Hi, we need a new gauge for the people who run plant utilities: cooling water, compressed air and nitrogen. It's a stainless Bourdon pressure gauge, size 100 to EN 837-1, 0 to 25 bar, class 1.0, read on the spot with no power. Pump starts push the line to 29 bar for a second or two. If something bursts inside, whoever is reading the dial has to be safe, so customers ask for safety pattern S3 of that standard. It lives outdoors, -40 to +60 °C, and gets hosed down, so IP65.

It stands upright in a G1/2 port with a swivel nut, so the gauge itself doesn't turn as it's tightened. It needs the G1/2 B connection of EN 837-1 underneath, and the fitters hold it with a 22 mm spanner. The gauges stand in rows, so each one has 115 mm of width. There's a wall 45 mm behind the centre line of the port, and whatever the gauge does in a burst has to work in that gap. It hangs on its own thread on pipes that shake, so keep it under 750 g. When a window gets broken, the fitter wants to replace it without taking the gauge off the line.

We'd build 40,000 a year. We're an instrument maker, used to thin sheet and small turned parts. The tight spot is calibration: two benches, one shift, everything set by hand. That's about six minutes a gauge, so whatever has to be adjusted must be reachable once the gauge is together.

# The design

**What the pressures and the wall demand**

The working load is 25 bar, with peaks of 29. I size the pressure parts for 1.3 times full scale, 32.5 bar. Class 1.0 allows 0.25 bar of error.

The second load case is a burst tube, which fills the case with gas. I want the case to open at about 0.5 bar, an estimate still to be tested. The wall 45 mm behind the port limits how far anything can leave rearward.

**Keeping the reader behind steel**

A solid 1.2 mm wall of 304 stands between dial and tube, with the tube and movement behind it. At 0.5 bar, taken as a simply supported disc of 47.45 mm radius, it sees 1.24 × 0.05 × 47.45² / 1.2² = 97 MPa. The 4 mm shaft hole about doubles that at its edge, to 194 MPa against a yield of about 210. That is too close for an estimated pressure: the stress with the welded edge has to be worked out before release, and the wall thickened if it falls short. Laminated glass is the second barrier.

The gas leaves through the back. A 25 mm relief disc would have only 0.05 × 491 = 25 N to free it, a weak grip for something that is hosed and handled. If the whole back lets go, the 98 mm bore gives 0.05 × 7,540 = 377 N. An O-ring can then hold it firmly, with four dimples catching its front bead by 0.3 mm.

The back enters the case by 12.8 mm and its rear face stands 25.8 mm behind the port's axis. It is free at 38.6 mm, before the wall at 45. A 20 mm skirt would need 45.8.

**A light case with a removable front**

The case is 1 mm sheet in 304. A cast case with 3 mm walls would add about 16,800 mm² × 2 mm of steel, or 265 g, to a 650 g gauge and break the 750 g limit.

A rolled-over bezel is simple, but the glass could not be changed on the line. A flange with M4 screws outside the case needs about 9 mm each side, so 118 mm against 115. I choose a bayonet ring, 101.2 mm across. Its four cams run up ramps on the case's neck at 4 degrees, a slope that friction locks, until the ramps' curled ends stop them. The ring squeezes a rubber gasket between glass and wall from 8.8 to 7.5 mm, or 15%.

**Everything that measures hangs on the socket**

At full scale the link's pivot moves about 2.8 mm, so one percent of span is 0.028 mm. A movement fixed to the thin case could shift that much with a knock. So the carrier plate sits on a milled face of the socket, located by two 2 mm dowels that also locate the wall. The spanner works on 12 mm of free flats below the case, so its torque stays out of the sheet.

**The tube**

It is a flat oval, 14 × 2.6 mm with a 0.8 mm wall, bent to 40 mm radius over 255 degrees. I estimate that 25 bar uncurls it by 3.35 degrees. The tip lies 51.7 mm from the arc's centroid, so it moves 51.7 × 0.0585 = 3.0 mm. The estimated stress in the arc is 360 MPa, or 470 at 32.5 bar, so the tube is quarter-hard 316L with a yield of 500 or more.

A 180-degree arc would move the tip only about 2.1 mm. The sector's tail would shrink to 5.3 mm and, set 20% shorter, the pivot nut's corner would pass about 2 mm from the arbor's axis. The bearing hole takes 1 mm of that, which leaves too little for the plate's edge and its clearance.

**From 2.8 mm to 270 degrees**

The tail is 7.2 mm long, so 2.8 mm turns the sector by 22.5 degrees. A 180-to-15 tooth mesh of module 0.3 multiplies that by 12. The link stays within 14 degrees of square to the tail, which keeps the scale nearly even. A hairspring holds teeth and pivots on one flank. One pillar stands in a window of the sector and stops the pointer about 20 degrees below zero and 38 above full scale.

**Three things to set by hand**

- *Span:* a wall tolerance of 0.04 mm on 0.8 changes the tube's stiffness by about 16%. The pivot bolt slides 1.5 mm either way in the tail, which is 20%.
- *Linearity:* the link is a bow that is squeezed or spread.
- *Zero:* the pointer pulls off a 1:20 taper and is pressed on again.

The first two are reached through the open back, the third through the open front. Ring and back therefore go on last.

**How the pieces are made at 40,000 a year**

- *Case:* cut from coil, rolled, seam-welded and formed. The seam lies at the bottom and all relief is shallow.
- *Ring, back and collar:* drawn from 304, 0.5 to 0.8 mm thick, with even walls and round corners.
- *Wall:* one press stroke, so its holes keep their places.
- *Plates, link, tip piece and sector:* stamped, with holes and webs wider than the sheet. Bearings are reamed and the sector's teeth hobbed.
- *Socket:* sawn from 22 mm square 316L bar, turned and milled.
- *Pinion shaft:* 420, turned, hobbed, hardened and ground.
- *Tube and hairspring:* the tube is bent over a former, the spring coiled from 301 strip.
- *Pillars, stud, sleeves, bolt and hub:* cold-formed from 304. The arbor and collet are turned.
- *Dial and pointer:* painted aluminium, the dial laser-cut and the pointer stamped.
- *Gasket and fill plug:* moulded in low-temperature NBR.

Glass, O-ring, the plug's vent disc, screws, nuts and dowels are bought.

**Order of assembly**

1. Weld tip piece and socket to the tube, leak-test, load once to 32.5 bar, and press in the dowels.
2. Swing this into the case from the rear; the case's opening is 3 mm longer than the socket for that.
3. Lay in the wall from the front, slide the collar up the socket, and weld both.
4. Build the movement aside, fit it from the rear and connect the link.
5. Fit dial and pointer, and calibrate.
6. Press the vent disc into the plug, then fit gasket, glass, ring, plug and back.

**Check against the brief**

The model below still lacks the maker's name on the dial and a hood on the plug. Both hold up release, as do the open sums on wall, tube, glass and ring, and the buyer's answers on frost and on class 1.0 in the cold.

- *0 to 25 bar, peaks of 29:* to be tested; the arc's estimated stress is 418 MPa at 29 bar and 470 at 32.5, against a yield of 500. The last leaves only 6%, and fatigue from pump starts isn't worked out; both need a firm sum, and if they fail the tube needs a thicker wall and, as it then moves less, the sector a shorter tail. The sector meets its upper stop at about 28.6 bar, so a 29 bar peak taps it lightly against the pillar. The soft welded ends see about 275 MPa at 32.5 bar and take a slight set. The single overload before calibration takes that out.
- *Class 1.0:* to be tested. I estimate 0.6% of span between rising and falling readings, over half the allowance. That is at 20 °C; the tube's stiffness changes by about 0.04% per kelvin, so at -40 °C the gauge reads some 2.4% low. Whether the buyer needs class 1.0 there too is still to be asked; if so, the linkage needs a bimetal strip to compensate.
- *Size 100:* met, case 100 mm.
- *EN 837-1 marking:* missed so far, as the buyer has yet to supply the maker's name or mark. Ticks every 0.5 bar would give no value by themselves, so the laser that cuts them also cuts a figure every 5 bar, the unit, the class, the standard's number and S3, at some cost in time. The full set of marks has to be checked against the standard before release.
- *S3:* to be tested. The wall is solid except for small holes; the 4 mm shaft hole passes a little gas to the dial side, and its load on glass and ring is still to be calculated.
- *G1/2 B and 22 mm spanner:* met, thread 20.955 mm and flats 22 mm across.
- *115 mm width:* met, 101.2.
- *Wall at 45 mm:* met, 25.8 closed and 38.6 as the back comes free.
- *750 g:* met, 650.
- *Shaking pipes:* to be tested; the gauge is dry and nothing damps the pointer. If the resonance of tube and movement lies within the pipes' range, the pointer needs a damper.
- *Water, air and nitrogen:* met for air and nitrogen; only 316L is wetted. Water is missed below 0 °C: it freezes in the closed tube and can split it. For the buyer: is the cooling water frost-proof to -40 °C, or can these gauges be heated?
- *-40 to +60 °C and IP65:* to be tested. A sealed case would trap air: cooled from 20 to -40 °C it would lose 0.21 bar, and the gauge would read 0.8% of span high until the plug was lifted. Closed again there, it would hold 0.43 bar at +60 °C: the gauge would read 1.7% low and the back would be near opening. So the plug breathes through a watertight disc of porous PTFE, 3 mm across and 1 mm thick, which the edge of the case's hole clamps in the rubber. Cooled like that, the case draws in about 0.36 l × 60 / 293 = 74 ml, or 1.2 ml a minute over an hour. The disc is ordered to pass 1.5 ml a minute at 0.05 bar through the plug's 2 mm hole, which keeps the error under 0.05 / 25 = 0.2% of span. A hot case under a cold hose can lag by up to 0.12 bar for some minutes. The hole faces up, and a drop left in it lets no air in until it dries, so the lag can last longer; one that freezes there would shut it. The plug needs a hood to keep water off the hole, which isn't in the model yet. All this is to be tested with hose and frost.
- *No power:* met.
- *Window changed on the line:* met; the ring comes off with a twist of 35 degrees.
- *Six minutes' calibration:* to be tested. All three settings can be reached, but from two sides.
- *40,000 a year:* the processes suit it; output is to be tested.

design.py (build123d, millimetres) builds the pieces and their assembly, and ends with product, the parts list, where each made piece names the folder of its shop programs. Its other words: bodies: what moves as one, the first standing still; joins: how the copies of a body hold; joints: a tree, each at 0 in the pose drawn; after: joints that move first; holds_by: the pair that keeps a setting, or hand, or load; stops: copies that meet at the end of a range; loops: pins that close a linkage; couples: gears, screws, belts and cables; springs: their two ends; order: each copy with the way it comes from, and how far; show: about six seconds of the product at work; stands: false if it is held, hung or bolted down; mounted: what a wall, door or bench holds; comes_out: pulls right out; beside: lies by the product; flexes: a piece that bends as the hinge; bends: pressed aside as the other moves; yearly: how many are made in a year; spec: the ratings, loads, sizes and flows of such a product; turn: leaves its place by turning; lead: screwed in along its way. Part 1 of 2:

FILE: design.py
"""Stainless Bourdon pressure gauge, size 100, 0 to 25 bar, safety pattern S3 of EN 837-1."""
from math import acos, cos, degrees, pi, radians, sin, tan

from build123d import *


# Gauge frame: seen from behind, X is to the right and Y up; each _Z is a depth behind the ring's face.
CASE_R, CASE_T, CASE_FRONT_Z, CASE_REAR_Z = 50, 1, 2, 56  # the seam at the bottom is welded and planished flush, and not drawn
NECK_R, LEDGE_R, LEDGE_CORNER_R, LEDGE_EDGE_R, SHOULDER_Z = 48.5, 45, 0.15, 0.5, 17.3  # under the ring
LEAD_IN, LEAD_IN_L = 0.7, 2  # opens wider than the free O-ring
DIMPLES, DIMPLE_R, DIMPLE_DEPTH, DIMPLE_Z, DIMPLE_ANGLE = 4, 1.1, 0.7, 46.5, 30
SOCKET_HOLE, SOCKET_PLAY = (25, 22.2), 0.1  # its sides and front edge locate the socket; the rest is room to swing it in
FILL_D = 5

RING_R, RING_T, RING_W, RING_EDGE_R = 50.6, 0.5, 17, 2
RING_OPENING_D = 87
CAMS, CAM_L, CAM_W, CAM_DEPTH, CAM_SLOPE, CAM_Z, CAM_ANGLE = 4, 22, 2.2, 1.3, 4, 9.7, 63
RAMP_L, RAMP_W, RAMP_R, CREST_R = 26, 1.6, 49.8, 0.5
RAMP_OFFSET = CAM_W / 2 + RING_T + RAMP_W / 2 + CASE_T

WINDOW_D, WINDOW_T = 94.4, 4
GASKET_D, GASKET_BORE, GASKET_T, GASKET_EDGE_R = 94.8, 88, 8.8, 0.6  # 45 Shore A; squeezed by 1.3 between glass and wall
WALL_T, WALL_Z, WALL_HOLE_D, WALL_GAP = 1.2, 12, 4, 0.05
WALL_R = NECK_R - CASE_T - WALL_GAP

PLUG_D, PLUG_H, PLUG_RIM_H = 8, 1, 0.8  # the rim is thick enough to mould
PLUG_NECK_D, PLUG_BARB_D, PLUG_BARB_H, PLUG_TIP_D, PLUG_BORE, PLUG_L = 5.4, 6.2, 0.5, 4.6, 2.8, 3.5  # hollow, so that the barb folds in
VENT_D, VENT_T, VENT_HOLE_D = 3, CASE_T, 2  # the edge of the case's hole clamps the disc in the plug's neck

# Blow-out back: radii to the middle of the sheet, heights from the skirt's edge.
BACK_T, BACK_BEND_R, BACK_H, BACK_CROWN, BACK_FLAT_R = 0.5, 0.8, 15.7, 0.7, 30
BEAD_R, BEAD_H, DETENT_R, DETENT_H = 48.7, 1.4, 46.8, 3.2
SKIRT_R, LAND_R, FLANGE_R, FLANGE_H = 47.5, 48.5, 49.7, 12
ORING_BORE, ORING_CORD, ORING_H, GROOVE_W = 93, 3, 8.6, 4.5
NOTCH_W, NOTCH_DEPTH = 27, 5.5
BACK_ENTRY, BACK_GAP, BACK_TURN = 12.8, 10.6, 76

# Socket, heights from the spigot's end: G1/2 B to EN 837-1 and ISO 228.
CENTRE_H, SOCKET_Z, FLATS, SOCKET_CHAMFER, EDGE_BREAK = 88, 33.3, 22, 12, 0.3
THREAD_D, THREAD_PITCH, THREAD_L = 20.955, 1.814, 20
SPIGOT_D, SPIGOT_L, SEAL_D, SEAL_L, RELIEF_D, RELIEF_W, RELIEF_R = 6, 3, 17.5, 3, 18.2, 2, 1
BORE_D, BORE_L, CROSS_D, CROSS_L, BAR_EDGE_R = 4, 48, 2.5, 10, 0.5
SOCKET_H, STEP_H, MOUNT_TAP_L = 64.5, 53, 7
MOUNTS, DOWELS, DOWEL_D, DOWEL_L = [(-7.5, 57), (1.5, 61.5)], [(-8, 61.5), (4, 57)], 2, 24  # the dowels align wall, socket and movement
POCKET_DEPTH, POCKET_PLAY, FEED_GROOVE, FEED_DEPTH = 3, 0.06, (10, 2), 1

COLLAR_T, COLLAR_FLANGE, COLLAR_CORNER_R = 0.8, (48, 30), 3
COLLAR_FLOOR, COLLAR_FLOOR_DROP = (26, 24.6), 53
COLLAR_MOUTH, COLLAR_MOUTH_DROP = (46, 27), 44

# Measuring system.
TUBE_R, TUBE_START, TUBE_ARC, TUBE_LEAD = 40, -72, 255, 6
TUBE_W, TUBE_DEPTH, TUBE_WALL, TUBE_EDGE_R = 14, 2.6, 0.8, 1.25  # at full scale 360 MPa in the arc, 210 at the soft welded ends
RANGE_BAR, TUBE_SWING = 25, 3.35  # full scale uncurls this section by 1.3% of its arc, 3 mm at the tip
TIP_T, TIP_RIM, TIP_SEAT, LUG_W, LUG_OFFSET, LUG_REACH, LUG_WEB, LUG_COLLAR_H = 1, 1.8, 0.4, 5, 7, 6.5, 3.5, 0.6
LINK_L, LINK_W, LINK_T, LINK_HOLE_D, LINK_BOW_W = 13, 6, 0.8, 3.2, 1.6
SLEEVE_D, SLEEVE_FLANGE_T, SLEEVE_H, SLEEVE_BORE = 4.5, 0.7, 1.9, 2.1
BOLT_HEAD, BOLT_SQUARE, BOLT_SQUARE_L, BOLT_L, BOLT_THREAD_L = (4.5, 0.8), 2.5, 0.8, 6, 4.6
SLOT_W, SLOT_TRAVEL, SLOT_CORNER_R, TAIL_ARM, TAIL_W = 2.7, 3, 0.5, 7.2, 5.7  # the span can be set by 20% either way

# Movement.
MODULE, PINION_TEETH, SECTOR_TEETH, PRESSURE_ANGLE, SHIFT, BACKLASH = 0.3, 15, 180, 20, 0.3, 0.02
MOVEMENT_ANGLE, PLATE_T, PLATE_GAP, PLATE_RIM, ARBOR_RIM = 225, 1.2, 9, 3.8, 2.6
PIVOT_D, PIVOT_L, SEAT_D, PLAY, END_PLAY, TIGHT = 2, 1.5, 3, 0.04, 0.2, 0.02
PILLAR_D, PILLAR_X, PILLAR_SPIGOT_L = 4.5, 13, 0.8
STAKE_D, STAKE_H = 3.8, 0.4
SECTOR_T, SECTOR_Z, SECTOR_FAN, SECTOR_HUB_R, SECTOR_BORE, SECTOR_REST = 1, 29.8, 23, 4, 4, 12
STOP_W, STOP_ARC = 4.9, 26  # the sector's window round the pillar
ARBOR_COLLAR_D, ARBOR_COLLAR_T, ARBOR_STAKE_D, ARBOR_NECK_D, PINION_W = 5.5, 1.2, 4.6, 2.8, 3
HAIR_T, HAIR_W, HAIR_PITCH, HAIR_HALF_TURNS, HAIR_TAIL, HAIR_Z = 0.05, 0.8, 0.6, 9, 4.4, 26.3
SLIT_W, SLIT_DEPTH, SLIT_GRIP = 0.4, 1.6, 0.8  # in collet and stud; pinched shut on the hairspring's tails
COLLET_D, COLLET_SLIT_X, COLLET_CHAMFER, SEAT_LEAD = 6, 2.1, 0.2, (0.4, 0.1)
STUD_D, STUD_END_D, STUD_TIP_L, STUD_STAKE_D, STUD_X = 3, 2, 2, 2.6, 8.5

# Dial and pointer.
DIAL_D, DIAL_T, DIAL_HOLE_D, DIAL_SCREW_X = 87, 0.8, 5, 20
SWEEP, DIVISIONS, MAJOR_EVERY, SCALE_R, TICK_DEPTH = 270, 50, 10, 41, 0.3
MAJOR_TICK, MINOR_TICK = (7, 1.2), (4, 0.6)
FIGURE_R, FIGURE_H = 28, 6
MARKS = [("bar", 6, (0, 14)), ("Cl 1.0", 4, (0, -15)), ("EN 837-1", 4, (0, -21)), ("S3", 4, (0, -27))]
POINTER_T, POINTER_Z, POINTER_L, POINTER_TAIL, POINTER_BOSS_D = 0.5, 7, 39, 15, 9
POINTER_TIP_W, POINTER_TAIL_W = 0.8, 4.4
HUB_D, HUB_L, HUB_BORE, TAPER = 5, 2.2, 1.5, 1 / 20

M2, M2_PITCH, M2_CORE, M2_5, M2_5_CLEAR, M3, M3_CORE, M3_CLEAR = 2, 0.4, 1.6, 2.5, 2.7, 3, 2.5, 3.4
M2_HEAD, M2_5_HEAD, M3_HEAD, M2_NUT = (4, 1.6), (5, 2.1), (5.6, 2.4), (4, 1.6, 2.2)
CLINCH_SHANK, CLINCH_BODY = (4.2, 0.9), (6.3, 1.5)


def polar(radius, angle, ahead=0):
    """The point at a radius and angle, moved ahead along the tangent."""
    return Vector(radius, ahead).rotate(Axis.Z, angle)


CARRIER_Z = SOCKET_Z
BRIDGE_Z = CARRIER_Z - PLATE_GAP - PLATE_T
SHAFT_Z = POINTER_Z - STAKE_H
TAPER_D = HUB_BORE + TIGHT / 2
TAPER_L = (PIVOT_D - PLAY - TAPER_D) / TAPER
PINION_Z = SECTOR_Z + (SECTOR_T - PINION_W) / 2
CENTRES = MODULE * (PINION_TEETH + SECTOR_TEETH) / 2
ARBOR_AT = polar(CENTRES, MOVEMENT_ANGLE)
PILLARS_AT = [polar(x, MOVEMENT_ANGLE) for x in (PILLAR_X, -PILLAR_X)]
MOUNTS_AT, DOWELS_AT = [[Vector(x, h - CENTRE_H) for x, h in holes] for holes in (MOUNTS, DOWELS)]
SOCKET_HOLE_Z = SOCKET_Z + (SOCKET_HOLE[0] - FLATS - SOCKET_PLAY) / 2
DIAL_SCREWS_AT = [Vector(x, 0) for x in (-DIAL_SCREW_X, DIAL_SCREW_X)]
ZERO_ANGLE = 90 - SWEEP / 2
TICKS = [(ZERO_ANGLE + SWEEP * k / DIVISIONS, *(MINOR_TICK if k % MAJOR_EVERY else MAJOR_TICK)) for k in range(DIVISIONS + 1)]
# The dial is drawn as the reader sees it, so its figures run clockwise from the lower left
FIGURES = [(str(RANGE_BAR * k // DIVISIONS), FIGURE_H, polar(FIGURE_R, 180 - ZERO_ANGLE - SWEEP * k / DIVISIONS))
           for k in range(0, DIVISIONS + 1, MAJOR_EVERY)]

# The tip swings about the centroid of the tube's arc; link and tail close the triangle from tip to arbor.
TUBE_END = TUBE_START + TUBE_ARC
FLEX_AT = polar(TUBE_R * sin(radians(TUBE_ARC / 2)) / radians(TUBE_ARC / 2), TUBE_START + TUBE_ARC / 2)
TIP_AT = polar(TUBE_R - LUG_OFFSET, TUBE_END, TUBE_LEAD + LUG_REACH)
LINK_Z = SECTOR_Z + SECTOR_T + SLEEVE_FLANGE_T + END_PLAY
LUG_Z = LINK_Z - END_PLAY - TIP_T - SOCKET_Z
TAIL_ANGLE = (TIP_AT - ARBOR_AT).get_angle(Vector(1, 0)) + Triangle(a=LINK_L, b=TAIL_ARM, c=(TIP_AT - ARBOR_AT).length).A
TAIL_AT = ARBOR_AT + polar(TAIL_ARM, TAIL_ANGLE)
LINK_ANGLE = (TIP_AT - TAIL_AT).get_angle(Vector(1, 0))
SECTOR_ANGLE = MOVEMENT_ANGLE - 180 + SECTOR_REST

# Hairspring bends (radius, angle) between its straight tails: out of the collet's slit, half turns outward, and a sweep to the stud.
HAIR_START = Vector(COLLET_SLIT_X + HAIR_T / 2, -HAIR_TAIL / 2)
HAIR_RADII = [HAIR_START.X + (HAIR_TAIL + HAIR_PITCH * k) / 2 for k in range(HAIR_HALF_TURNS)]
HAIR_BENDS = [(HAIR_START.X, 90), *[(r, 180) for r in HAIR_RADII], ((HAIR_RADII[-1] + STUD_X) / 2, 180)]
STUD_ANGLE = MOVEMENT_ANGLE + 90
STUD_AT = polar(STUD_X + (SLIT_W - HAIR_T) / 2, STUD_ANGLE, HAIR_TAIL / 2)

# Round pieces as steps (diameter, length) from front to rear.
SLEEVE_STEPS = [(SLEEVE_D, SLEEVE_FLANGE_T), (LINK_HOLE_D - 2 * PLAY, SLEEVE_H - SLEEVE_FLANGE_T)]
COLLET_STEPS = [(COLLET_D, PINION_Z - HAIR_Z)]
STUD_STEPS = [(STUD_END_D, STUD_TIP_L), (STUD_D, CARRIER_Z - HAIR_Z - STUD_TIP_L), (STUD_END_D, PLATE_T), (STUD_STAKE_D, STAKE_H)]
HUB_STEPS = [(STAKE_D, STAKE_H), (SEAT_D, POINTER_T), (HUB_D, HUB_L)]
PILLAR_STEPS = [(SEAT_D - PLAY, PILLAR_SPIGOT_L), (PILLAR_D, PLATE_GAP), (SEAT_D, PLATE_T), (STAKE_D, STAKE_H)]
PILLAR_TAP_L, PILLAR_DRILL_L = 3.6, 4.8
ARBOR_STEPS = [(PIVOT_D - PLAY, PIVOT_L), (SEAT_D, SECTOR_Z - ARBOR_COLLAR_T - BRIDGE_Z - PLATE_T - END_PLAY),
               (ARBOR_COLLAR_D, ARBOR_COLLAR_T), (SECTOR_BORE + TIGHT, SECTOR_T), (ARBOR_STAKE_D, STAKE_H),
               (ARBOR_NECK_D, CARRIER_Z - END_PLAY - SECTOR_Z - SECTOR_T - STAKE_H), (PIVOT_D - PLAY, PIVOT_L)]
SHAFT_STEPS = [(TAPER_D, TAPER_L), (PIVOT_D - PLAY, BRIDGE_Z + PLATE_T + END_PLAY - SHAFT_Z - TAPER_L),
               (SEAT_D + TIGHT, PINION_Z - BRIDGE_Z - PLATE_T - END_PLAY), (MODULE * (PINION_TEETH + 2 + 2 * SHIFT), PINION_W),
               (SEAT_D, CARRIER_Z - END_PLAY - PINION_Z - PINION_W), (PIVOT_D - PLAY, PIVOT_L)]

ON_FLOOR = (Align.CENTER, Align.CENTER, Align.MIN)


def stepped(steps):
    """Cylinders stacked along Z."""
    with BuildPart() as stack:
        z = 0
        for diameter, length in steps:
            with Locations((0, 0, z)):
                Cylinder(diameter / 2, length, align=ON_FLOOR)
            z += length
    return stack.part


def cup(radius, height, edge_r, sheet):
    """A drawn cup that stands on its bottom."""
    with BuildPart() as drawn:
        Cylinder(radius, height, align=ON_FLOOR)
        fillet(drawn.edges().sort_by(Axis.Z)[0], edge_r)
        offset(amount=-sheet, openings=drawn.faces().sort_by(Axis.Z)[-1])
    return drawn.part


def pinched(piece, x):
    """The piece with a slit across its end, from x outward, whose outer lip is bent in onto the hairspring."""
    shut = SLIT_W - HAIR_T
    lip = piece.faces().sort_by(Axis.Z)[0].split(Plane.YZ.offset(x + SLIT_W))
    with BuildPart() as anchor:
        add(piece)
        with Locations((x, 0)):
            Box(COLLET_D, COLLET_D, SLIT_DEPTH, align=(Align.MIN, Align.CENTER, Align.MIN), mode=Mode.SUBTRACT)
        loft([Pos(0, 0, SLIT_DEPTH) * lip, Pos(-shut, 0, SLIT_GRIP) * lip, Pos(-shut, 0, 0) * lip], ruled=True)
    return anchor.part


def bayonet_beads(plan, root_r, crest_r):
    """Slanted beads round a cylinder, each from root_r to a rounded crest at crest_r; the plan's origin is a cam's middle."""
    with BuildPart() as bead:
        with BuildSketch(Plane.YZ):
            add(plan, rotation=CAM_SLOPE)
        extrude(amount=2 * CASE_R)
        Cylinder(max(root_r, crest_r), RAMP_L, rotation=(0, 0, 180), mode=Mode.INTERSECT)
        Cylinder(min(root_r, crest_r), RAMP_L, rotation=(0, 0, 180), mode=Mode.SUBTRACT)
        fillet(bead.faces().sort_by_distance((crest_r, 0, 0))[0].edges(), CREST_R)
    return [Pos(0, 0, CAM_Z) * Rot(0, 0, CAM_ANGLE + 360 * k / CAMS) * bead.part for k in range(CAMS)]


def cam_plan(grow):
    with BuildSketch() as plan:
        SlotOverall(CAM_L + 2 * grow, CAM_W + 2 * grow)
    return plan.sketch


def ramp_plan(grow):
    """A ramp lies in front of its cam and curls round the cam's end, which stops the twist."""
    end = (CAM_L - CAM_W) / 2
    with BuildSketch() as plan:
        with BuildLine(mode=Mode.PRIVATE) as track:
            Line(((RAMP_W - RAMP_L) / 2, -RAMP_OFFSET), (end, -RAMP_OFFSET))
            CenterArc((end, 0), RAMP_OFFSET, -90, 80)
        SlotArc(track.wire(), RAMP_W + 2 * grow)
    return plan.sketch


def make_case():
    bore_r, half = CASE_R - CASE_T, CASE_T / 2
    ledge_z = WALL_Z + WALL_T + half
    with BuildPart() as dimple:
        Sphere(DIMPLE_R + CASE_T, rotation=(0, 90, 0))
        split(bisect_by=Plane.YZ.offset(DIMPLE_DEPTH - DIMPLE_R - half), keep=Keep.BOTTOM)
    with BuildPart() as case:
        # Neck, the bead whose square flank seats the baffle wall, barrel, and the O-ring's lead-in
        with BuildSketch(Plane.YZ.rotated((0, 0, 180))):
            with BuildLine():
                FilletPolyline((NECK_R - half, CASE_FRONT_Z), (NECK_R - half, ledge_z), (LEDGE_R + half, ledge_z),
                               (LEDGE_R + half, ledge_z + 2 * CASE_T), (CASE_R - half, SHOULDER_Z), (CASE_R - half, CASE_REAR_Z),
                               radius=[r + half for r in (LEDGE_CORNER_R, LEDGE_EDGE_R, LEDGE_EDGE_R, LEDGE_EDGE_R)])
            trace(line_width=CASE_T)
            Polygon((bore_r, CASE_REAR_Z - LEAD_IN_L), (bore_r + LEAD_IN, CASE_REAR_Z), (bore_r, CASE_REAR_Z), align=None, mode=Mode.SUBTRACT)
        revolve()
        # Ramps, in front of the ring's cams
        add(bayonet_beads(ramp_plan(CASE_T), NECK_R - half, RAMP_R))
        add(bayonet_beads(ramp_plan(0), WALL_R - CASE_T, RAMP_R - CASE_T), mode=Mode.SUBTRACT)
        # Detents for the back's front bead
        with Locations((0, 0, DIMPLE_Z)), PolarLocations(CASE_R + DIMPLE_R - DIMPLE_DEPTH, DIMPLES, DIMPLE_ANGLE):
            add(dimple.part)
            Sphere(DIMPLE_R, rotation=(0, 90, 0), mode=Mode.SUBTRACT)
        with BuildSketch(Plane.ZX), Locations((SOCKET_Z, 0)):
            Circle(FILL_D / 2)
        extrude(amount=CASE_R, mode=Mode.SUBTRACT)
        with BuildSketch(Plane.ZX), Locations((SOCKET_HOLE_Z, 0)):
            RectangleRounded(*SOCKET_HOLE, BAR_EDGE_R)
        extrude(amount=-CASE_R, mode=Mode.SUBTRACT)
    return case.part


def make_ring():
    with BuildPart() as ring:
        add(cup(RING_R, RING_W, RING_EDGE_R, RING_T))
        Hole(RING_OPENING_D / 2)
        add(bayonet_beads(cam_plan(RING_T), RING_R - RING_T / 2, RING_R - RING_T - CAM_DEPTH))
        add(bayonet_beads(cam_plan(0), RING_R + RING_T, RING_R - CAM_DEPTH), mode=Mode.SUBTRACT)
    return ring.part


def make_baffle_wall():
    with BuildPart() as wall:
        Cylinder(WALL_R, WALL_T, align=ON_FLOOR)
        Hole(WALL_HOLE_D / 2)
        with Locations(DIAL_SCREWS_AT):
            Hole(CLINCH_SHANK[0] / 2)
        with Locations(DOWELS_AT):
            Hole(DOWEL_D / 2 + WALL_GAP)
    return wall.part


def back_shell(corners):
    """A shell of the back's sheet, revolved from the corners of its middle line."""
    with BuildPart() as shell:
        with BuildSketch(Plane.XZ):
            with BuildLine():
                FilletPolyline(*corners, (BACK_FLAT_R, BACK_H), (0, BACK_H), radius=BACK_BEND_R)
            trace(line_width=BACK_T)
        revolve()
    return shell.part


def make_back():
    groove_r = (ORING_BORE - BACK_T) / 2
    front, rear = ORING_H - GROOVE_W / 2, ORING_H + GROOVE_W / 2
    with BuildPart() as back:
        add(back_shell([
            (SKIRT_R, BEAD_H + SKIRT_R - BEAD_R), (BEAD_R, BEAD_H), (DETENT_R, DETENT_H), (LAND_R, DETENT_H + LAND_R - DETENT_R),
            (LAND_R, front), (groove_r, front), (groove_r, rear), (LAND_R, rear),
            (LAND_R, FLANGE_H), (FLANGE_R, FLANGE_H + FLANGE_R - LAND_R), (FLANGE_R, BACK_H - BACK_CROWN)]))
        # The notch clears the socket
        with BuildSketch(Plane.XZ):
            RectangleRounded(NOTCH_W, 2 * NOTCH_DEPTH, BACK_T)
        extrude(amount=CASE_R, mode=Mode.SUBTRACT)
    return back.part


def collar_form(inset):
    """The collar's outside (inset 0) or inside (inset COLLAR_T) as a solid: a boss under the case's round."""
    slope = (COLLAR_MOUTH[0] - COLLAR_FLOOR[0]) / 2 / (COLLAR_FLOOR_DROP - COLLAR_MOUTH_DROP)
    narrower = 2 * inset * ((1 + slope**2) ** 0.5 - slope)
    with BuildPart() as form:
        for (width, length), drop in ((COLLAR_FLOOR, COLLAR_FLOOR_DROP), (COLLAR_MOUTH, COLLAR_MOUTH_DROP)):
            with BuildSketch(Plane.XY.offset(inset - drop)):
                RectangleRounded(width - narrower, length - 2 * inset, COLLAR_CORNER_R - inset)
        loft(ruled=True)
        fillet(form.edges().group_by(Axis.Z)[0], 2 * COLLAR_T - inset)
        Cylinder(CASE_R + COLLAR_T - inset, 2 * COLLAR_FLANGE[1], rotation=(90, 0, 0))
        fillet(form.edges(Select.NEW), COLLAR_T + inset)
    return form.part


def make_collar():
    with BuildPart() as collar:
        add(collar_form(0))
        add(collar_form(COLLAR_T), mode=Mode.SUBTRACT)
        with BuildSketch():
            RectangleRounded(*COLLAR_FLANGE, COLLAR_CORNER_R / 2)
            RectangleRounded(FLATS + SOCKET_PLAY, FLATS + SOCKET_PLAY, BAR_EDGE_R, mode=Mode.SUBTRACT)
        extrude(amount=-CENTRE_H, mode=Mode.INTERSECT)
    return collar.part


def socket_profile():
    """Corners (radius, height) of the turned end, from the spigot out over the square's chamfer."""
    seal, shoulder = SPIGOT_L + SEAL_L, SPIGOT_L + THREAD_L
    corner_r, edge = FLATS * 0.75, EDGE_BREAK
    return [(SPIGOT_D / 2 - edge, 0), (SPIGOT_D / 2, edge), (SPIGOT_D / 2, SPIGOT_L), (SEAL_D / 2 - edge, SPIGOT_L),
            (SEAL_D / 2, SPIGOT_L + edge), (SEAL_D / 2, seal), (THREAD_D / 2, seal + (THREAD_D - SEAL_D) / 2),
            (THREAD_D / 2, shoulder - RELIEF_W - (THREAD_D - RELIEF_D) / 2), (RELIEF_D / 2, shoulder - RELIEF_W), (RELIEF_D / 2, shoulder),
            (FLATS / 2 - edge, shoulder), (corner_r, shoulder + (corner_r - FLATS / 2 + edge) * tan(radians(SOCKET_CHAMFER)))]


def make_socket():
    root = polar(TUBE_R, TUBE_START, POCKET_DEPTH - TUBE_LEAD)
    outward, along = polar(1, TUBE_START), polar(0, TUBE_START, 1)
    seat = Plane((root.X, 0, CENTRE_H + root.Y), (outward.X, 0, outward.Y), (along.X, 0, along.Y))
    turned = socket_profile()
    with BuildPart() as socket:
        with BuildSketch(Plane.XZ) as section:
            Polygon((0, 0), *turned, (turned[-1][0], SOCKET_H), (0, SOCKET_H), align=None)
            fillet(section.vertices().sort_by_distance((RELIEF_D / 2, SPIGOT_L + THREAD_L))[0], RELIEF_R)
        revolve()
        with BuildSketch():
            RectangleRounded(FLATS, FLATS, BAR_EDGE_R)
        extrude(amount=SOCKET_H, mode=Mode.INTERSECT)
        Cylinder(BORE_D / 2, BORE_L, align=ON_FLOOR, mode=Mode.SUBTRACT)
        # The seat, square to the tube, runs out at the top and leaves the seam open all round; pocket, feed groove and cross hole
        with BuildSketch(seat):
            Rectangle(2 * FLATS, 2 * FLATS)
        extrude(amount=FLATS, mode=Mode.SUBTRACT)
        with BuildSketch(seat):
            RectangleRounded(TUBE_DEPTH + POCKET_PLAY, TUBE_W + POCKET_PLAY, TUBE_EDGE_R)
        extrude(amount=-POCKET_DEPTH, mode=Mode.SUBTRACT)
        with BuildSketch(seat):
            SlotOverall(*FEED_GROOVE, rotation=90)
        extrude(amount=-POCKET_DEPTH - FEED_DEPTH, mode=Mode.SUBTRACT)
        with Locations(seat):
            Hole(CROSS_D / 2, CROSS_L)
        # Step, threads and dowel holes for the carrier plate
        with Locations((0, -FLATS / 2, STEP_H)):
            Box(FLATS, FLATS, SOCKET_H, align=ON_FLOOR, mode=Mode.SUBTRACT)
        with Locations(Plane.XZ), Locations(MOUNTS):
            Hole(M3_CORE / 2)
            Hole(M3 / 2, MOUNT_TAP_L)
        with Locations(Plane.XZ), Locations(DOWELS):
            Hole(DOWEL_D / 2)
    return socket.part


def make_bourdon_tube():
    with BuildPart() as tube:
        with BuildLine() as path:
            lead = Line(polar(TUBE_R, TUBE_START, -TUBE_LEAD), polar(TUBE_R, TUBE_START))
            CenterArc((0, 0), TUBE_R, TUBE_START, TUBE_ARC)
            Line(polar(TUBE_R, TUBE_END), polar(TUBE_R, TUBE_END, TUBE_LEAD))
        with BuildSketch(Plane(lead @ 0, (0, 0, 1), lead % 0)):
            RectangleRounded(TUBE_W, TUBE_DEPTH, TUBE_EDGE_R)
            offset(amount=-TUBE_WALL, mode=Mode.SUBTRACT)
        sweep(path=path.wire())
    return tube.part


def make_tip_piece():
    """X points outward from the tube's middle and Y along the tube."""
    half_w, half_h, web_y = TUBE_DEPTH / 2 + TIP_RIM, TUBE_W / 2 + TIP_RIM, TIP_T / 2 - TIP_SEAT
    with BuildPart() as tip:
        # Cap, and the web to the lug
        with BuildSketch(Plane.XZ.offset(TIP_SEAT)):
            RectangleRounded(2 * half_w, 2 * half_h, TIP_T / 2)
            with Locations((0, -half_h)):
                Rectangle(LUG_OFFSET, LUG_WEB, align=(Align.MAX, Align.MIN))
        extrude(amount=-TIP_T)
        # The embossed seat centres the cap on the tube's end
        for floor, mode in ((TIP_T, Mode.ADD), (0, Mode.SUBTRACT)):
            with BuildSketch(Plane.XZ.offset(-floor)):
                RectangleRounded(TUBE_DEPTH + POCKET_PLAY, TUBE_W + POCKET_PLAY, TUBE_EDGE_R)
            extrude(amount=TIP_SEAT, taper=-45, mode=mode)
        # Lug, bent to lie under the link
        with BuildSketch(Plane.YZ.offset(-LUG_OFFSET)):
            with BuildLine():
                FilletPolyline((web_y, -half_h), (web_y, LUG_Z + TIP_T / 2), (LUG_REACH, LUG_Z + TIP_T / 2), radius=1.5 * TIP_T)
            trace(line_width=TIP_T)
        extrude(amount=LUG_W / 2, both=True)
        # Eye, with a drawn and tapped collar
        with Locations((-LUG_OFFSET, LUG_REACH, LUG_Z)):
            Cylinder(LUG_W / 2, TIP_T, align=ON_FLOOR)
            Cylinder((M2 + TIP_T) / 2, 2 * LUG_COLLAR_H)
            Hole(M2 / 2)
    return tip.part


def make_link():
    """The bow is squeezed or spread, by up to 2 mm, to take up the scatter of the welded tube and set the linearity."""
    with BuildPart() as link:
        with BuildSketch() as plan:
            with BuildLine():
                CenterArc((LINK_L / 2, 0), LINK_L / 2, 0, 180)
            trace(line_width=LINK_BOW_W)
            with Locations((0, 0), (LINK_L, 0)):
                Circle(LINK_W / 2)
            fillet(plan.vertices().filter_by_position(Axis.Y, LINK_T, LINK_W / 2), LINK_T)
        extrude(amount=LINK_T, dir=(0, 0, 1))
        with Locations((0, 0), (LINK_L, 0)):
            Hole(LINK_HOLE_D / 2)
    return link.part


def make_pivot_sleeve():
    with BuildPart() as sleeve:
        add(stepped(SLEEVE_STEPS))
        Hole(SLEEVE_BORE / 2)
    return sleeve.part


def make_pivot_bolt():
    """The square neck slides in its slot and keeps the bolt from turning."""
    with BuildPart() as bolt:
        with BuildSketch():
            Circle(BOLT_HEAD[0] / 2)
        extrude(amount=-BOLT_HEAD[1])
        Box(BOLT_SQUARE, BOLT_SQUARE, BOLT_SQUARE_L, align=ON_FLOOR)
        Cylinder(M2 / 2, BOLT_L, align=ON_FLOOR)
    return bolt.part


def make_carrier_plate():
    with BuildPart() as plate:
        with BuildSketch():
            Polygon(MOUNTS_AT[0], DOWELS_AT[1], PILLARS_AT[1], polar(CENTRES + ARBOR_RIM - PLATE_RIM, MOVEMENT_ANGLE), align=None)
            offset(amount=PLATE_RIM)
        extrude(amount=PLATE_T)
        with Locations((0, 0), ARBOR_AT):
            Hole(PIVOT_D / 2)
        with Locations(PILLARS_AT):
            Hole(SEAT_D / 2)
        with Locations(STUD_AT):
            Hole(STUD_END_D / 2)
        with Locations(MOUNTS_AT):
            Hole(M3_CLEAR / 2)
        with Locations(DOWELS_AT):
            Hole((DOWEL_D + PLAY) / 2)
    return plate.part


def make_bridge_plate():
    with BuildPart() as plate:
        with BuildSketch(), Locations(((CENTRES - PILLAR_X) / 2, 0)):
            SlotCenterToCenter(CENTRES + PILLAR_X, 2 * PLATE_RIM)
        extrude(amount=PLATE_T)
        with Locations((0, 0), (CENTRES, 0)):
            Hole(PIVOT_D / 2)
        with Locations((-PILLAR_X, 0), (PILLAR_X, 0)):
            Hole(SEAT_D / 2)
    return plate.part


def make_pillar(steps=PILLAR_STEPS):
    with BuildPart() as pillar:
        add(stepped(steps))
        Cylinder(M2_CORE / 2, PILLAR_DRILL_L, align=ON_FLOOR, mode=Mode.SUBTRACT)
        Cylinder(M2 / 2, PILLAR_TAP_L, align=ON_FLOOR, mode=Mode.SUBTRACT)
    return pillar.part


def tooth_gap(teeth, shift):
    """The gap between two involute teeth, on the X axis."""
    pitch_r = MODULE * teeth / 2
    base_r, root_r = pitch_r * cos(radians(PRESSURE_ANGLE)), pitch_r + (shift - 1.25) * MODULE
    width = MODULE * (pi / 2 - 2 * shift * tan(radians(PRESSURE_ANGLE))) + BACKLASH

    def involute(r):
        angle = acos(min(base_r / r, 1))
        return tan(angle) - angle

    def flank(r):
        return polar(r, degrees(width / 2 / pitch_r + involute(r) - involute(pitch_r)))

    with BuildSketch() as gap:
        with BuildLine():
            face = ThreePointArc(flank(max(base_r, root_r)), flank(root_r + 1.25 * MODULE), flank(root_r + 2.5 * MODULE))
            if root_r < base_r:
                Line(flank(root_r), flank(base_r))
            mirror(about=Plane.XZ)
            for end in (flank(root_r), face @ 1):
                Line(end, (end.X, -end.Y))
        make_face()
    return gap.sketch


def make_sector(hobbed=True):
    tip_r, step = MODULE * (SECTOR_TEETH / 2 + 1 - SHIFT), 360 / SECTOR_TEETH
    tail, tail_l = TAIL_ANGLE - SECTOR_ANGLE, TAIL_ARM + SLOT_TRAVEL / 2 + 2 * SLOT_CORNER_R
    touch = SECTOR_FAN + degrees(acos(SECTOR_HUB_R / tip_r))
    with BuildPart() as sector:
        with BuildSketch() as plan:
            with BuildLine():
                rim = CenterArc((0, 0), tip_r, -SECTOR_FAN, 2 * SECTOR_FAN)
                hub = CenterArc((0, 0), SECTOR_HUB_R, touch, 360 - 2 * touch)
                Line(rim @ 1, hub @ 0)
                Line(hub @ 1, rim @ 0)
            make_face()
            with Locations(polar(tail_l / 2, tail)):
                SlotCenterToCenter(tail_l, TAIL_W, rotation=tail)
            # Span slot, square-ended for the bolt's neck: a shorter arm gives more sweep
            with Locations(polar(TAIL_ARM, tail)):
                RectangleRounded(SLOT_TRAVEL + BOLT_SQUARE + SLOT_CORNER_R, SLOT_W, SLOT_CORNER_R, rotation=tail, mode=Mode.SUBTRACT)
            # The window's ends are the overtravel stops
            with BuildLine(mode=Mode.PRIVATE) as track:
                CenterArc((0, 0), CENTRES - PILLAR_X, -STOP_ARC / 2, STOP_ARC)
            SlotArc(track.wire(), STOP_W, mode=Mode.SUBTRACT)
            Circle(SECTOR_BORE / 2, mode=Mode.SUBTRACT)
            if hobbed:
                gap = tooth_gap(SECTOR_TEETH, -SHIFT)
                with PolarLocations(0, round(2 * SECTOR_FAN / step) + 1, -SECTOR_FAN, 2 * SECTOR_FAN, endpoint=True):
                    add(gap, mode=Mode.SUBTRACT)
        extrude(plan.sketch, amount=SECTOR_T)
    return sector.part


def make_sector_arbor():
    return stepped(ARBOR_STEPS)


def pointer_taper(small_d):
    """The self-holding cone on which the pointer is set to zero."""
    with BuildPart() as cone:
        Cone(small_d / 2, (small_d + TAPER * TAPER_L) / 2, TAPER_L, align=ON_FLOOR)
    return cone.part


def make_pinion_shaft():
    gap = tooth_gap(PINION_TEETH, SHIFT)
    with BuildPart() as shaft:
        add(stepped(SHAFT_STEPS))
        # Lead-in for the collet
        shoulder = shaft.faces().filter_by(Plane.XY).sort_by(Axis.Z)[2]
        chamfer(shoulder.outer_wire().edges(), *reversed(SEAT_LEAD), reference=shoulder)
        add(pointer_taper(TAPER_D))
        with BuildSketch(Plane.XY.offset(PINION_Z - SHAFT_Z)), PolarLocations(0, PINION_TEETH, 180 / PINION_TEETH):
            add(gap)
        extrude(amount=PINION_W, mode=Mode.SUBTRACT)
    return shaft.part


def collet_ring():
    with BuildPart() as ring:
        add(stepped(COLLET_STEPS))
        with Locations((0, 0, PINION_Z - HAIR_Z)):
            CounterSinkHole(SEAT_D / 2, SEAT_D / 2 + COLLET_CHAMFER, counter_sink_angle=90)
    return ring.part


def make_collet():
    """It is pressed home against the pinion."""
    return pinched(collet_ring(), COLLET_SLIT_X)


def make_spring_stud():
    return Rot(0, 0, 90) * pinched(stepped(STUD_STEPS), -SLIT_W / 2)


def make_hairspring():
    with BuildPart() as spring:
        with BuildLine() as path:
            last = PolarLine(HAIR_START, HAIR_TAIL, 90)
            for radius, angle in HAIR_BENDS:
                last = JernArc(last @ 1, last % 1, radius, angle)
            PolarLine(last @ 1, HAIR_TAIL, direction=last % 1)
        with BuildSketch(Plane(HAIR_START, (1, 0, 0), (0, 1, 0))):
            Rectangle(HAIR_T, HAIR_W)
        sweep(path=path.wire())
    return spring.part


def make_dial():
    with BuildPart() as dial:
        Cylinder(DIAL_D / 2, DIAL_T, align=ON_FLOOR)
        Hole(DIAL_HOLE_D / 2)
        with Locations(DIAL_SCREWS_AT):
            Hole(M2_5_CLEAR / 2)
        # A tick each 0.5 bar, a long one each 5 bar
        with BuildSketch(Plane.XY.offset(DIAL_T)):
            for angle, length, width in TICKS:
                with Locations(polar(SCALE_R - length / 2, angle)):
                    Rectangle(length, width, rotation=angle)
            for text, size, at in FIGURES + MARKS:
                with Locations(at):
                    Text(text, size)
        extrude(amount=-TICK_DEPTH, mode=Mode.SUBTRACT)
    return dial.part


def make_pointer():
    with BuildPart() as pointer:
        with BuildSketch() as plan:
            Polygon((POINTER_L, -POINTER_TIP_W / 2), (POINTER_L, POINTER_TIP_W / 2),
                    (-POINTER_TAIL, POINTER_TAIL_W / 2), (-POINTER_TAIL, -POINTER_TAIL_W / 2), align=None)
            Circle(POINTER_BOSS_D / 2)
            fillet(plan.vertices(), 0.6 * POINTER_T)
        extrude(amount=POINTER_T)
        Hole(SEAT_D / 2)
    return pointer.part


def make_pointer_hub():
    with BuildPart() as hub:
        add(stepped(HUB_STEPS))
        add(pointer_taper(HUB_BORE), mode=Mode.SUBTRACT)
    return hub.part


def make_gasket():
    with BuildPart() as gasket:
        Cylinder(GASKET_D / 2, GASKET_T, align=ON_FLOOR)
        Hole(GASKET_BORE / 2)
        fillet(gasket.edges().filter_by(GeomType.CIRCLE), GASKET_EDGE_R)
    return gasket.part


def make_fill_plug():
    neck_r, barb_r = PLUG_NECK_D / 2, PLUG_BARB_D / 2
    with BuildPart() as plug:
        with BuildSketch(Plane.XZ):
            with BuildLine():
                Polyline((VENT_HOLE_D / 2, PLUG_H), (VENT_HOLE_D / 2, 0), (PLUG_BORE / 2, 0), (PLUG_BORE / 2, -PLUG_L), (PLUG_TIP_D / 2, -PLUG_L),
                         (barb_r, -CASE_T - PLUG_BARB_H), (barb_r, -CASE_T), (neck_r, -CASE_T), (neck_r, 0), (PLUG_D / 2, 0), (PLUG_D / 2, PLUG_RIM_H))
                TangentArc((VENT_HOLE_D / 2, PLUG_H), (PLUG_D / 2, PLUG_RIM_H), tangent=(1, 0))
            make_face()
        revolve()
    return plug.part


def make_window():
    return stepped([(WINDOW_D, WINDOW_T)])


def make_vent_disc():
    return stepped([(VENT_D, VENT_T)])


def make_dowel():
    """ISO 2338 dowel pin."""
    with BuildPart() as dowel:
        Cylinder(DOWEL_D / 2, DOWEL_L, align=ON_FLOOR)
        chamfer(dowel.edges().filter_by(GeomType.CIRCLE), DOWEL_D / 10)
    return dowel.part


def make_o_ring():
    with BuildPart() as ring:
        Torus((ORING_BORE + ORING_CORD) / 2, ORING_CORD / 2)
    return ring.part


def make_screw(d, length, head_d, head_h):
    """ISO 7045 pan head screw."""
    with BuildPart() as screw:
        Cylinder(head_d / 2, head_h, align=ON_FLOOR)
        fillet(screw.edges().sort_by(Axis.Z)[-1], head_h / 2)
        with BuildSketch():
            Circle(d / 2)
        extrude(amount=-length)
        with Locations((0, 0, head_h)):
            Box(d, d / 4, head_h, mode=Mode.SUBTRACT)
            Box(d / 4, d, head_h, mode=Mode.SUBTRACT)
    return screw.part


def make_nut(d, flats, hexagon_h, height):
    """ISO 10511 lock nut."""
    with BuildPart() as nut:
        with BuildSketch():
            RegularPolygon(flats / 2, 6, major_radius=False)
        extrude(amount=hexagon_h)
        Cylinder(0.95 * flats / 2, height, align=ON_FLOOR)
        Hole(d / 2)
    return nut.part


def make_clinch_nut():
    with BuildPart() as nut:
        with Locations((0, 0, -CLINCH_SHANK[1])):
            add(stepped([CLINCH_SHANK, CLINCH_BODY]))
        Hole(M2_5 / 2)
    return nut.part


GAUGE = Plane((0, 0, CENTRE_H), x_dir=(0, 1, 0), z_dir=(1, 0, 0)).location
FACING, UPRIGHT = Rot(0, 180, 0), Rot(-90, 0, 0)
REAR, FRONT, UP, DOWN = [1, 0, 0], [-1, 0, 0], [0, 0, 1], [0, 0, -1]


def place(z, at=Vector(), angle=0):
    """A place in the gauge frame."""
    return GAUGE * Pos(at.X, at.Y, z) * Rot(0, 0, angle)


def point(z, at=Vector()):
    return list(place(z, at).position)


def tangent(angle):
    """The tube's direction at an angle of the gauge frame."""
    return [0, -sin(radians(angle)), cos(radians(angle))]

if __name__ == "__main__":
    pillar, sleeve, dowel = make_pillar(), make_pivot_sleeve(), make_dowel()
    m2_screw, m3_screw = make_screw(M2, 3, *M2_HEAD), make_screw(M3, 6, *M3_HEAD)
    assembly = Compound(children=[
        place(SOCKET_Z, Vector(0, -CENTRE_H)) * UPRIGHT * make_socket(),  # Socket-1
        place(SOCKET_Z) * UPRIGHT * make_collar(),  # Collar-1
        place(0) * make_case(),  # Case-1
        place(0) * make_ring(),  # Bayonet ring-1
        place(RING_T) * make_window(),  # Window-1
        place(WALL_Z - GASKET_T) * make_gasket(),  # Window gasket-1
        place(WALL_Z) * make_baffle_wall(),  # Baffle wall-1
        *[place(WALL_Z + WALL_GAP, at) * dowel for at in DOWELS_AT],  # Dowel
        *[place(WALL_Z + WALL_T, at) * make_clinch_nut() for at in DIAL_SCREWS_AT],  # Dial nut
        place(SOCKET_Z, Vector(0, CASE_R)) * UPRIGHT * make_fill_plug(),  # Fill plug-1
        place(SOCKET_Z, Vector(0, CASE_R - VENT_T)) * UPRIGHT * make_vent_disc(),  # Vent disc-1
        place(CASE_REAR_Z + BACK_GAP, angle=-BACK_TURN) * make_back(),  # Blow-out back-1
        place(CASE_REAR_Z + BACK_GAP + ORING_H) * make_o_ring(),  # O-ring-1
        place(SOCKET_Z) * make_bourdon_tube(),  # Bourdon tube-1
        place(SOCKET_Z, polar(TUBE_R, TUBE_END, TUBE_LEAD), TUBE_END) * make_tip_piece(),  # Tip piece-1
        place(LINK_Z, TAIL_AT, LINK_ANGLE) * make_link(),  # Link-1
        place(LINK_Z - END_PLAY + SLEEVE_H, TIP_AT) * FACING * sleeve,  # Pivot sleeve-1
        place(LINK_Z - END_PLAY + SLEEVE_H, TIP_AT) * make_screw(M2, 4, *M2_HEAD),  # Tip screw-1
        place(SECTOR_Z + SECTOR_T, TAIL_AT) * sleeve,  # Pivot sleeve-2
        place(SECTOR_Z, TAIL_AT, TAIL_ANGLE) * make_pivot_bolt(),  # Pivot bolt-1
        place(SECTOR_Z + SECTOR_T + SLEEVE_H, TAIL_AT) * make_nut(M2, *M2_NUT),  # Pivot nut-1
        place(CARRIER_Z) * make_carrier_plate(),  # Carrier plate-1
        *[place(CARRIER_Z + PLATE_T, at) * m3_screw for at in MOUNTS_AT],  # Movement screw
        *[place(BRIDGE_Z + PLATE_T - PILLAR_SPIGOT_L, at) * pillar for at in PILLARS_AT],  # Pillar
        place(BRIDGE_Z, angle=MOVEMENT_ANGLE) * make_bridge_plate(),  # Bridge plate-1
        *[place(BRIDGE_Z, at) * FACING * m2_screw for at in PILLARS_AT],  # Bridge screw
        place(SECTOR_Z, ARBOR_AT, SECTOR_ANGLE) * make_sector(),  # Sector-1
        place(BRIDGE_Z + PLATE_T + END_PLAY - PIVOT_L, ARBOR_AT) * make_sector_arbor(),  # Sector arbor-1
        place(SHAFT_Z, angle=MOVEMENT_ANGLE + 180 / PINION_TEETH) * make_pinion_shaft(),  # Pinion shaft-1
        place(HAIR_Z, angle=MOVEMENT_ANGLE) * make_collet(),  # Collet-1
        place(HAIR_Z, STUD_AT, MOVEMENT_ANGLE) * make_spring_stud(),  # Spring stud-1
        place(HAIR_Z + SLIT_GRIP / 2, angle=MOVEMENT_ANGLE) * make_hairspring(),  # Hairspring-1
        place(WALL_Z) * FACING * make_dial(),  # Dial-1
        *[place(WALL_Z - DIAL_T, at) * FACING * make_screw(M2_5, 4, *M2_5_HEAD) for at in DIAL_SCREWS_AT],  # Dial screw
        place(SHAFT_Z) * make_pointer_hub(),  # Pointer hub-1
        place(POINTER_Z, angle=ZERO_ANGLE) * make_pointer(),  # Pointer-1
    ])


def made(folder, material="stainless steel 304", finish="stainless steel", **more):
    return {"folder": folder, "material": material, "finish": finish, **more}


def linkage(sector_turn):
    """How far the tube has uncurled, and the link has turned on the tip, at a turn of the sector."""
    tip, tail = TIP_AT - FLEX_AT, ARBOR_AT + polar(TAIL_ARM, TAIL_ANGLE + sector_turn) - FLEX_AT
    bars = Triangle(a=LINK_L, b=tip.length, c=tail.length)
    return bars.A - tip.get_angle(tail), tip.get_angle(TIP_AT - TAIL_AT) - bars.C


# The stops lie 20 degrees of the pointer below zero and 38 above full scale; at 1.3 times full scale the link carries 2 N.
GEAR_RATIO = -SECTOR_TEETH / PINION_TEETH
STOP_TURN = STOP_ARC / 2 + degrees((STOP_W - PILLAR_D) / 2 / (CENTRES - PILLAR_X))
SECTOR_STOPS = [STOP_TURN - SECTOR_REST, -STOP_TURN - SECTOR_REST]
TUBE_RANGE, LINK_RANGE = zip(*map(linkage, SECTOR_STOPS))
BACK_TRAVEL = BACK_GAP + BACK_ENTRY
RING_LEAD, RING_TWIST = 2 * pi * CASE_R * tan(radians(CAM_SLOPE)), 35
SWING_IN = 23

product = {
    "name": "Stainless Bourdon pressure gauge 100, safety pattern, 0 to 25 bar, G1/2 B",
    "yearly": 40000,
    "pieces": {
        "Socket": made("socket", "stainless steel 316L", threads=[
            {"male": True, "d": THREAD_D, "pitch": THREAD_PITCH, "from": [0, 0, SPIGOT_L + SEAL_L], "to": [0, 0, SPIGOT_L + THREAD_L - RELIEF_W]}]),
        "Collar": made("collar"),
        "Case": made("case"),
        "Bayonet ring": made("ring"),
        "Baffle wall": made("baffle_wall"),
        "Blow-out back": made("back", flexible=True),
        # Gasket, plug and O-ring are of low-temperature NBR and are drawn unsqueezed
        "Window gasket": made("gasket", "rubber NBR", "black rubber"),
        "Fill plug": made("fill_plug", "rubber NBR", "black rubber"),
        # Flattened soft, then drawn quarter-hard (yield 500 MPa or more) with the wall within 0.04
        "Bourdon tube": made("bourdon_tube", "stainless steel 316L", flexible=True),
        "Tip piece": made("tip_piece", "stainless steel 316L"),
        "Link": made("link"),
        "Pivot sleeve": made("pivot_sleeve"),
        "Pivot bolt": made("pivot_bolt", threads=[
            {"male": True, "d": M2, "pitch": M2_PITCH, "from": [0, 0, BOLT_L - BOLT_THREAD_L], "to": [0, 0, BOLT_L]}]),
        "Carrier plate": made("carrier_plate"),
        "Bridge plate": made("bridge_plate"),
        "Pillar": made("pillar", set=True),
        "Sector": made("sector"),
        "Sector arbor": made("sector_arbor", set=True),
        "Pinion shaft": made("pinion_shaft", "stainless steel 420"),
        "Collet": made("collet", set=True),
        "Spring stud": made("spring_stud", set=True),
        "Hairspring": made("hairspring", "stainless spring steel 301", flexible=True),
        "Dial": made("dial", "aluminium 5052-H32", "white paint", inside="black paint"),
        "Pointer": made("pointer", "aluminium 5052-H32", "black paint"),
        "Pointer hub": made("pointer_hub", set=True),
        "Window": {"bought": f"laminated safety glass disc {WINDOW_D} x {WINDOW_T}", "material": "glass", "finish": "clear", "grams": 68},
        "O-ring": {"bought": f"ORING {ORING_BORE}x{ORING_CORD}", "material": "rubber NBR", "finish": "black rubber"},
        # Watertight; passes 1.5 ml of air a minute at 0.05 bar
        "Vent disc": {"bought": f"porous PTFE disc {VENT_D} x {VENT_T}", "material": "PTFE", "finish": "white plastic", "grams": 0.01},
        # The screws are A2-70 with a locking patch
        "Movement screw": {"bought": "ISO7045 M3x6", "finish": "stainless steel"},
        "Bridge screw": {"bought": "ISO7045 M2x3", "finish": "stainless steel"},
        "Tip screw": {"bought": "ISO7045 M2x4", "finish": "stainless steel"},
        "Dial screw": {"bought": "ISO7045 M2.5x4", "finish": "stainless steel"},
        "Dial nut": {"bought": "CLINCH M2.5", "finish": "stainless steel"},  # the hardened grade for stainless sheet
        "Pivot nut": {"bought": "ISO10511 M2", "finish": "stainless steel"},
        "Dowel": {"bought": f"ISO2338 {DOWEL_D}x{DOWEL_L}", "finish": "stainless steel"},
    },
    "bodies": {
        "case": ["Socket-1", "Case-1"],
        "tip": ["Tip piece-1", "Pivot sleeve-1", "Tip screw-1"],
        "link": ["Link-1"],
        "sector": ["Sector-1", "Sector arbor-1", "Pivot sleeve-2", "Pivot bolt-1", "Pivot nut-1"],
        "pointer": ["Pinion shaft-1", "Collet-1", "Hairspring-1", "Pointer hub-1", "Pointer-1"],
        "ring": ["Bayonet ring-1"],
        "back": ["Blow-out back-1", "O-ring-1"],
    },
    "joins": [
        ["Bourdon tube-1", "Socket-1", "weld"], ["Bourdon tube-1", "Tip piece-1", "weld"],  # laser under argon, pressure-tight
        ["Collar-1", "Socket-1", "weld"], ["Collar-1", "Case-1", "weld"],  # laser, all round, in a fixture that holds the socket parallel to the wall
        ["Baffle wall-1", "Case-1", "weld"],  # laser, all round, from outside through the neck behind the ramps
        ["Dowel-1", "Socket-1", "press"], ["Dowel-2", "Socket-1", "press"],
        ["Pillar-1", "Carrier plate-1", "stake"], ["Pillar-2", "Carrier plate-1", "stake"], ["Spring stud-1", "Carrier plate-1", "stake"],
        ["Sector arbor-1", "Sector-1", "stake"], ["Pointer hub-1", "Pointer-1", "stake"],
        ["Pinion shaft-1", "Collet-1", "press"], ["Pinion shaft-1", "Pointer hub-1", "press"],
        ["Hairspring-1", "Collet-1", "crimp"],  # its outer tail is pinched likewise in Spring stud-1, where the spring ends on the case
        ["Dial nut-1", "Baffle wall-1", "press"], ["Dial nut-2", "Baffle wall-1", "press"],
        ["Fill plug-1", "Case-1", "snap"], ["Vent disc-1", "Fill plug-1", "press"],
    ],
    "joints": [
        {"name": "pressure", "type": "hinge", "on": "case", "moves": "tip", "at": point(SOCKET_Z, FLEX_AT), "axis": FRONT,
         "range": TUBE_RANGE, "flexes": "Bourdon tube-1", "holds_by": "load"},
        {"name": "link", "type": "hinge", "on": "tip", "moves": "link", "at": point(SECTOR_Z + 2, TIP_AT), "axis": REAR, "range": LINK_RANGE},
        {"name": "sector", "type": "hinge", "on": "case", "moves": "sector", "at": point(SECTOR_Z, ARBOR_AT), "axis": REAR,
         "range": sorted(SECTOR_STOPS)},
        {"name": "pointer", "type": "hinge", "on": "case", "moves": "pointer", "at": point(SECTOR_Z), "axis": REAR,
         "range": [GEAR_RATIO * end for end in SECTOR_STOPS]},
        # The curled ends of the ramps stop the twist, and the squeezed gasket keeps the cams on them
        {"name": "bayonet", "type": "screw", "on": "case", "moves": "ring", "at": point(CAM_Z), "axis": REAR, "pitch": RING_LEAD,
         "range": [-RING_TWIST, 0], "comes_out": True, "holds_by": ["Bayonet ring-1", "Case-1"]},
        # Off the case the back turns freely; it goes in notch down, and the dimples catch its bead by 0.3 mm
        {"name": "back", "type": "turn-slide", "on": "case", "moves": "back", "at": point(CASE_REAR_Z), "axis": REAR,
         "range": {"slide": [-BACK_TRAVEL, 0], "turn": [0, BACK_TURN]}, "after": {"back.turn": BACK_TURN},
         "comes_out": True, "holds_by": ["O-ring-1", "Case-1"]},
    ],
    "stops": [{"joint": "back.slide", "at": -BACK_TRAVEL, "between": ["Blow-out back-1", "Case-1"]},
              {"joint": "bayonet", "at": 0, "between": ["Bayonet ring-1", "Case-1"]},
              *[{"joint": "pressure", "at": end, "between": ["Sector-1", "Pillar-1"]} for end in TUBE_RANGE]],
    "loops": [{"between": ["link", "sector"], "at": point(SECTOR_Z + 2, TAIL_AT), "axis": REAR}],
    "couples": [{"follows": "pointer", "drive": "sector", "ratio": GEAR_RATIO, "between": ["Pinion shaft-1", "Sector-1"]}],
    "springs": [{"copy": "Bourdon tube-1", "from": ["case", point(SOCKET_Z, polar(TUBE_R, TUBE_START, -TUBE_LEAD))],
                 "to": ["tip", point(SOCKET_Z, polar(TUBE_R, TUBE_END, TUBE_LEAD))]},
                {"copy": "Hairspring-1", "from": ["pointer", point(HAIR_Z + SLIT_GRIP / 2, polar(HAIR_START.X, MOVEMENT_ANGLE))],
                 "to": ["case", point(HAIR_Z + SLIT_GRIP / 2, polar(STUD_X, STUD_ANGLE, HAIR_TAIL / 2))]}],
    "bends": [["Blow-out back-1", "Case-1"]],
    "order": [
        {"group": "measuring system", "steps": [
            {"put": ["Bourdon tube-1"]},
            {"put": ["Tip piece-1"], "from": tangent(TUBE_END), "travel": 10},
            {"put": ["Socket-1"], "from": tangent(TUBE_START + 180), "travel": 6},
            {"put": ["Dowel-1", "Dowel-2"], "from": FRONT, "travel": 20}]},
        {"group": "wall", "steps": [{"put": ["Baffle wall-1"]}, {"put": ["Dial nut-1", "Dial nut-2"], "from": REAR, "travel": 5}]},
        {"put": ["Case-1"]},
        {"put": ["@measuring system"], "turn": {"at": point(SOCKET_Z - FLATS / 2, Vector(0, -CASE_R)), "axis": [0, 1, 0], "angle": SWING_IN},
         "path": [[CASE_R * sin(radians(SWING_IN)), 0, CASE_R * cos(radians(SWING_IN))], [CASE_REAR_Z, 0, 0]]},
        {"put": ["@wall"], "from": FRONT, "travel": 20},
        {"put": ["Collar-1"], "from": DOWN, "travel": 50},
        {"group": "sector", "steps": [
            {"put": ["Sector-1"]},
            {"put": ["Sector arbor-1"], "from": FRONT, "travel": 10},
            {"put": ["Pivot bolt-1"], "from": FRONT, "travel": 10},
            {"put": ["Pivot sleeve-2"], "from": REAR, "travel": 10},
            {"put": ["Link-1"], "from": REAR, "travel": 10},
            {"put": ["Pivot nut-1"], "from": REAR, "travel": 10}]},
        {"group": "pinion", "steps": [
            {"put": ["Pinion shaft-1"]},
            {"put": ["Collet-1"], "from": FRONT, "travel": 25},
            {"put": ["Hairspring-1"], "from": FRONT, "travel": 25}]},
        {"group": "movement", "steps": [
            {"put": ["Carrier plate-1"]},
            {"put": ["Pillar-1", "Pillar-2", "Spring stud-1"], "from": FRONT, "travel": 10},
            {"put": ["@sector"], "from": FRONT, "travel": 15},
            {"put": ["@pinion"], "from": FRONT, "travel": 15},
            {"put": ["Bridge plate-1"], "from": FRONT, "travel": 20},
            {"put": ["Bridge screw-1", "Bridge screw-2"], "from": FRONT, "travel": 10}]},
        {"put": ["@movement"], "from": REAR, "travel": 55},
        {"put": ["Pivot sleeve-1"], "from": REAR, "travel": 30},
        {"put": ["Movement screw-1", "Movement screw-2", "Tip screw-1"], "from": REAR, "travel": 35},
        {"put": ["Dial-1"], "from": FRONT, "travel": 20},
        {"put": ["Dial screw-1", "Dial screw-2"], "from": FRONT, "travel": 20},
        {"group": "pointer", "steps": [{"put": ["Pointer-1"]}, {"put": ["Pointer hub-1"], "from": REAR, "travel": 5}]},
        {"put": ["@pointer"], "from": FRONT, "travel": 15},
        {"put": ["Window gasket-1"], "from": FRONT, "travel": 10},
        {"put": ["Window-1"], "from": FRONT, "travel": 10},
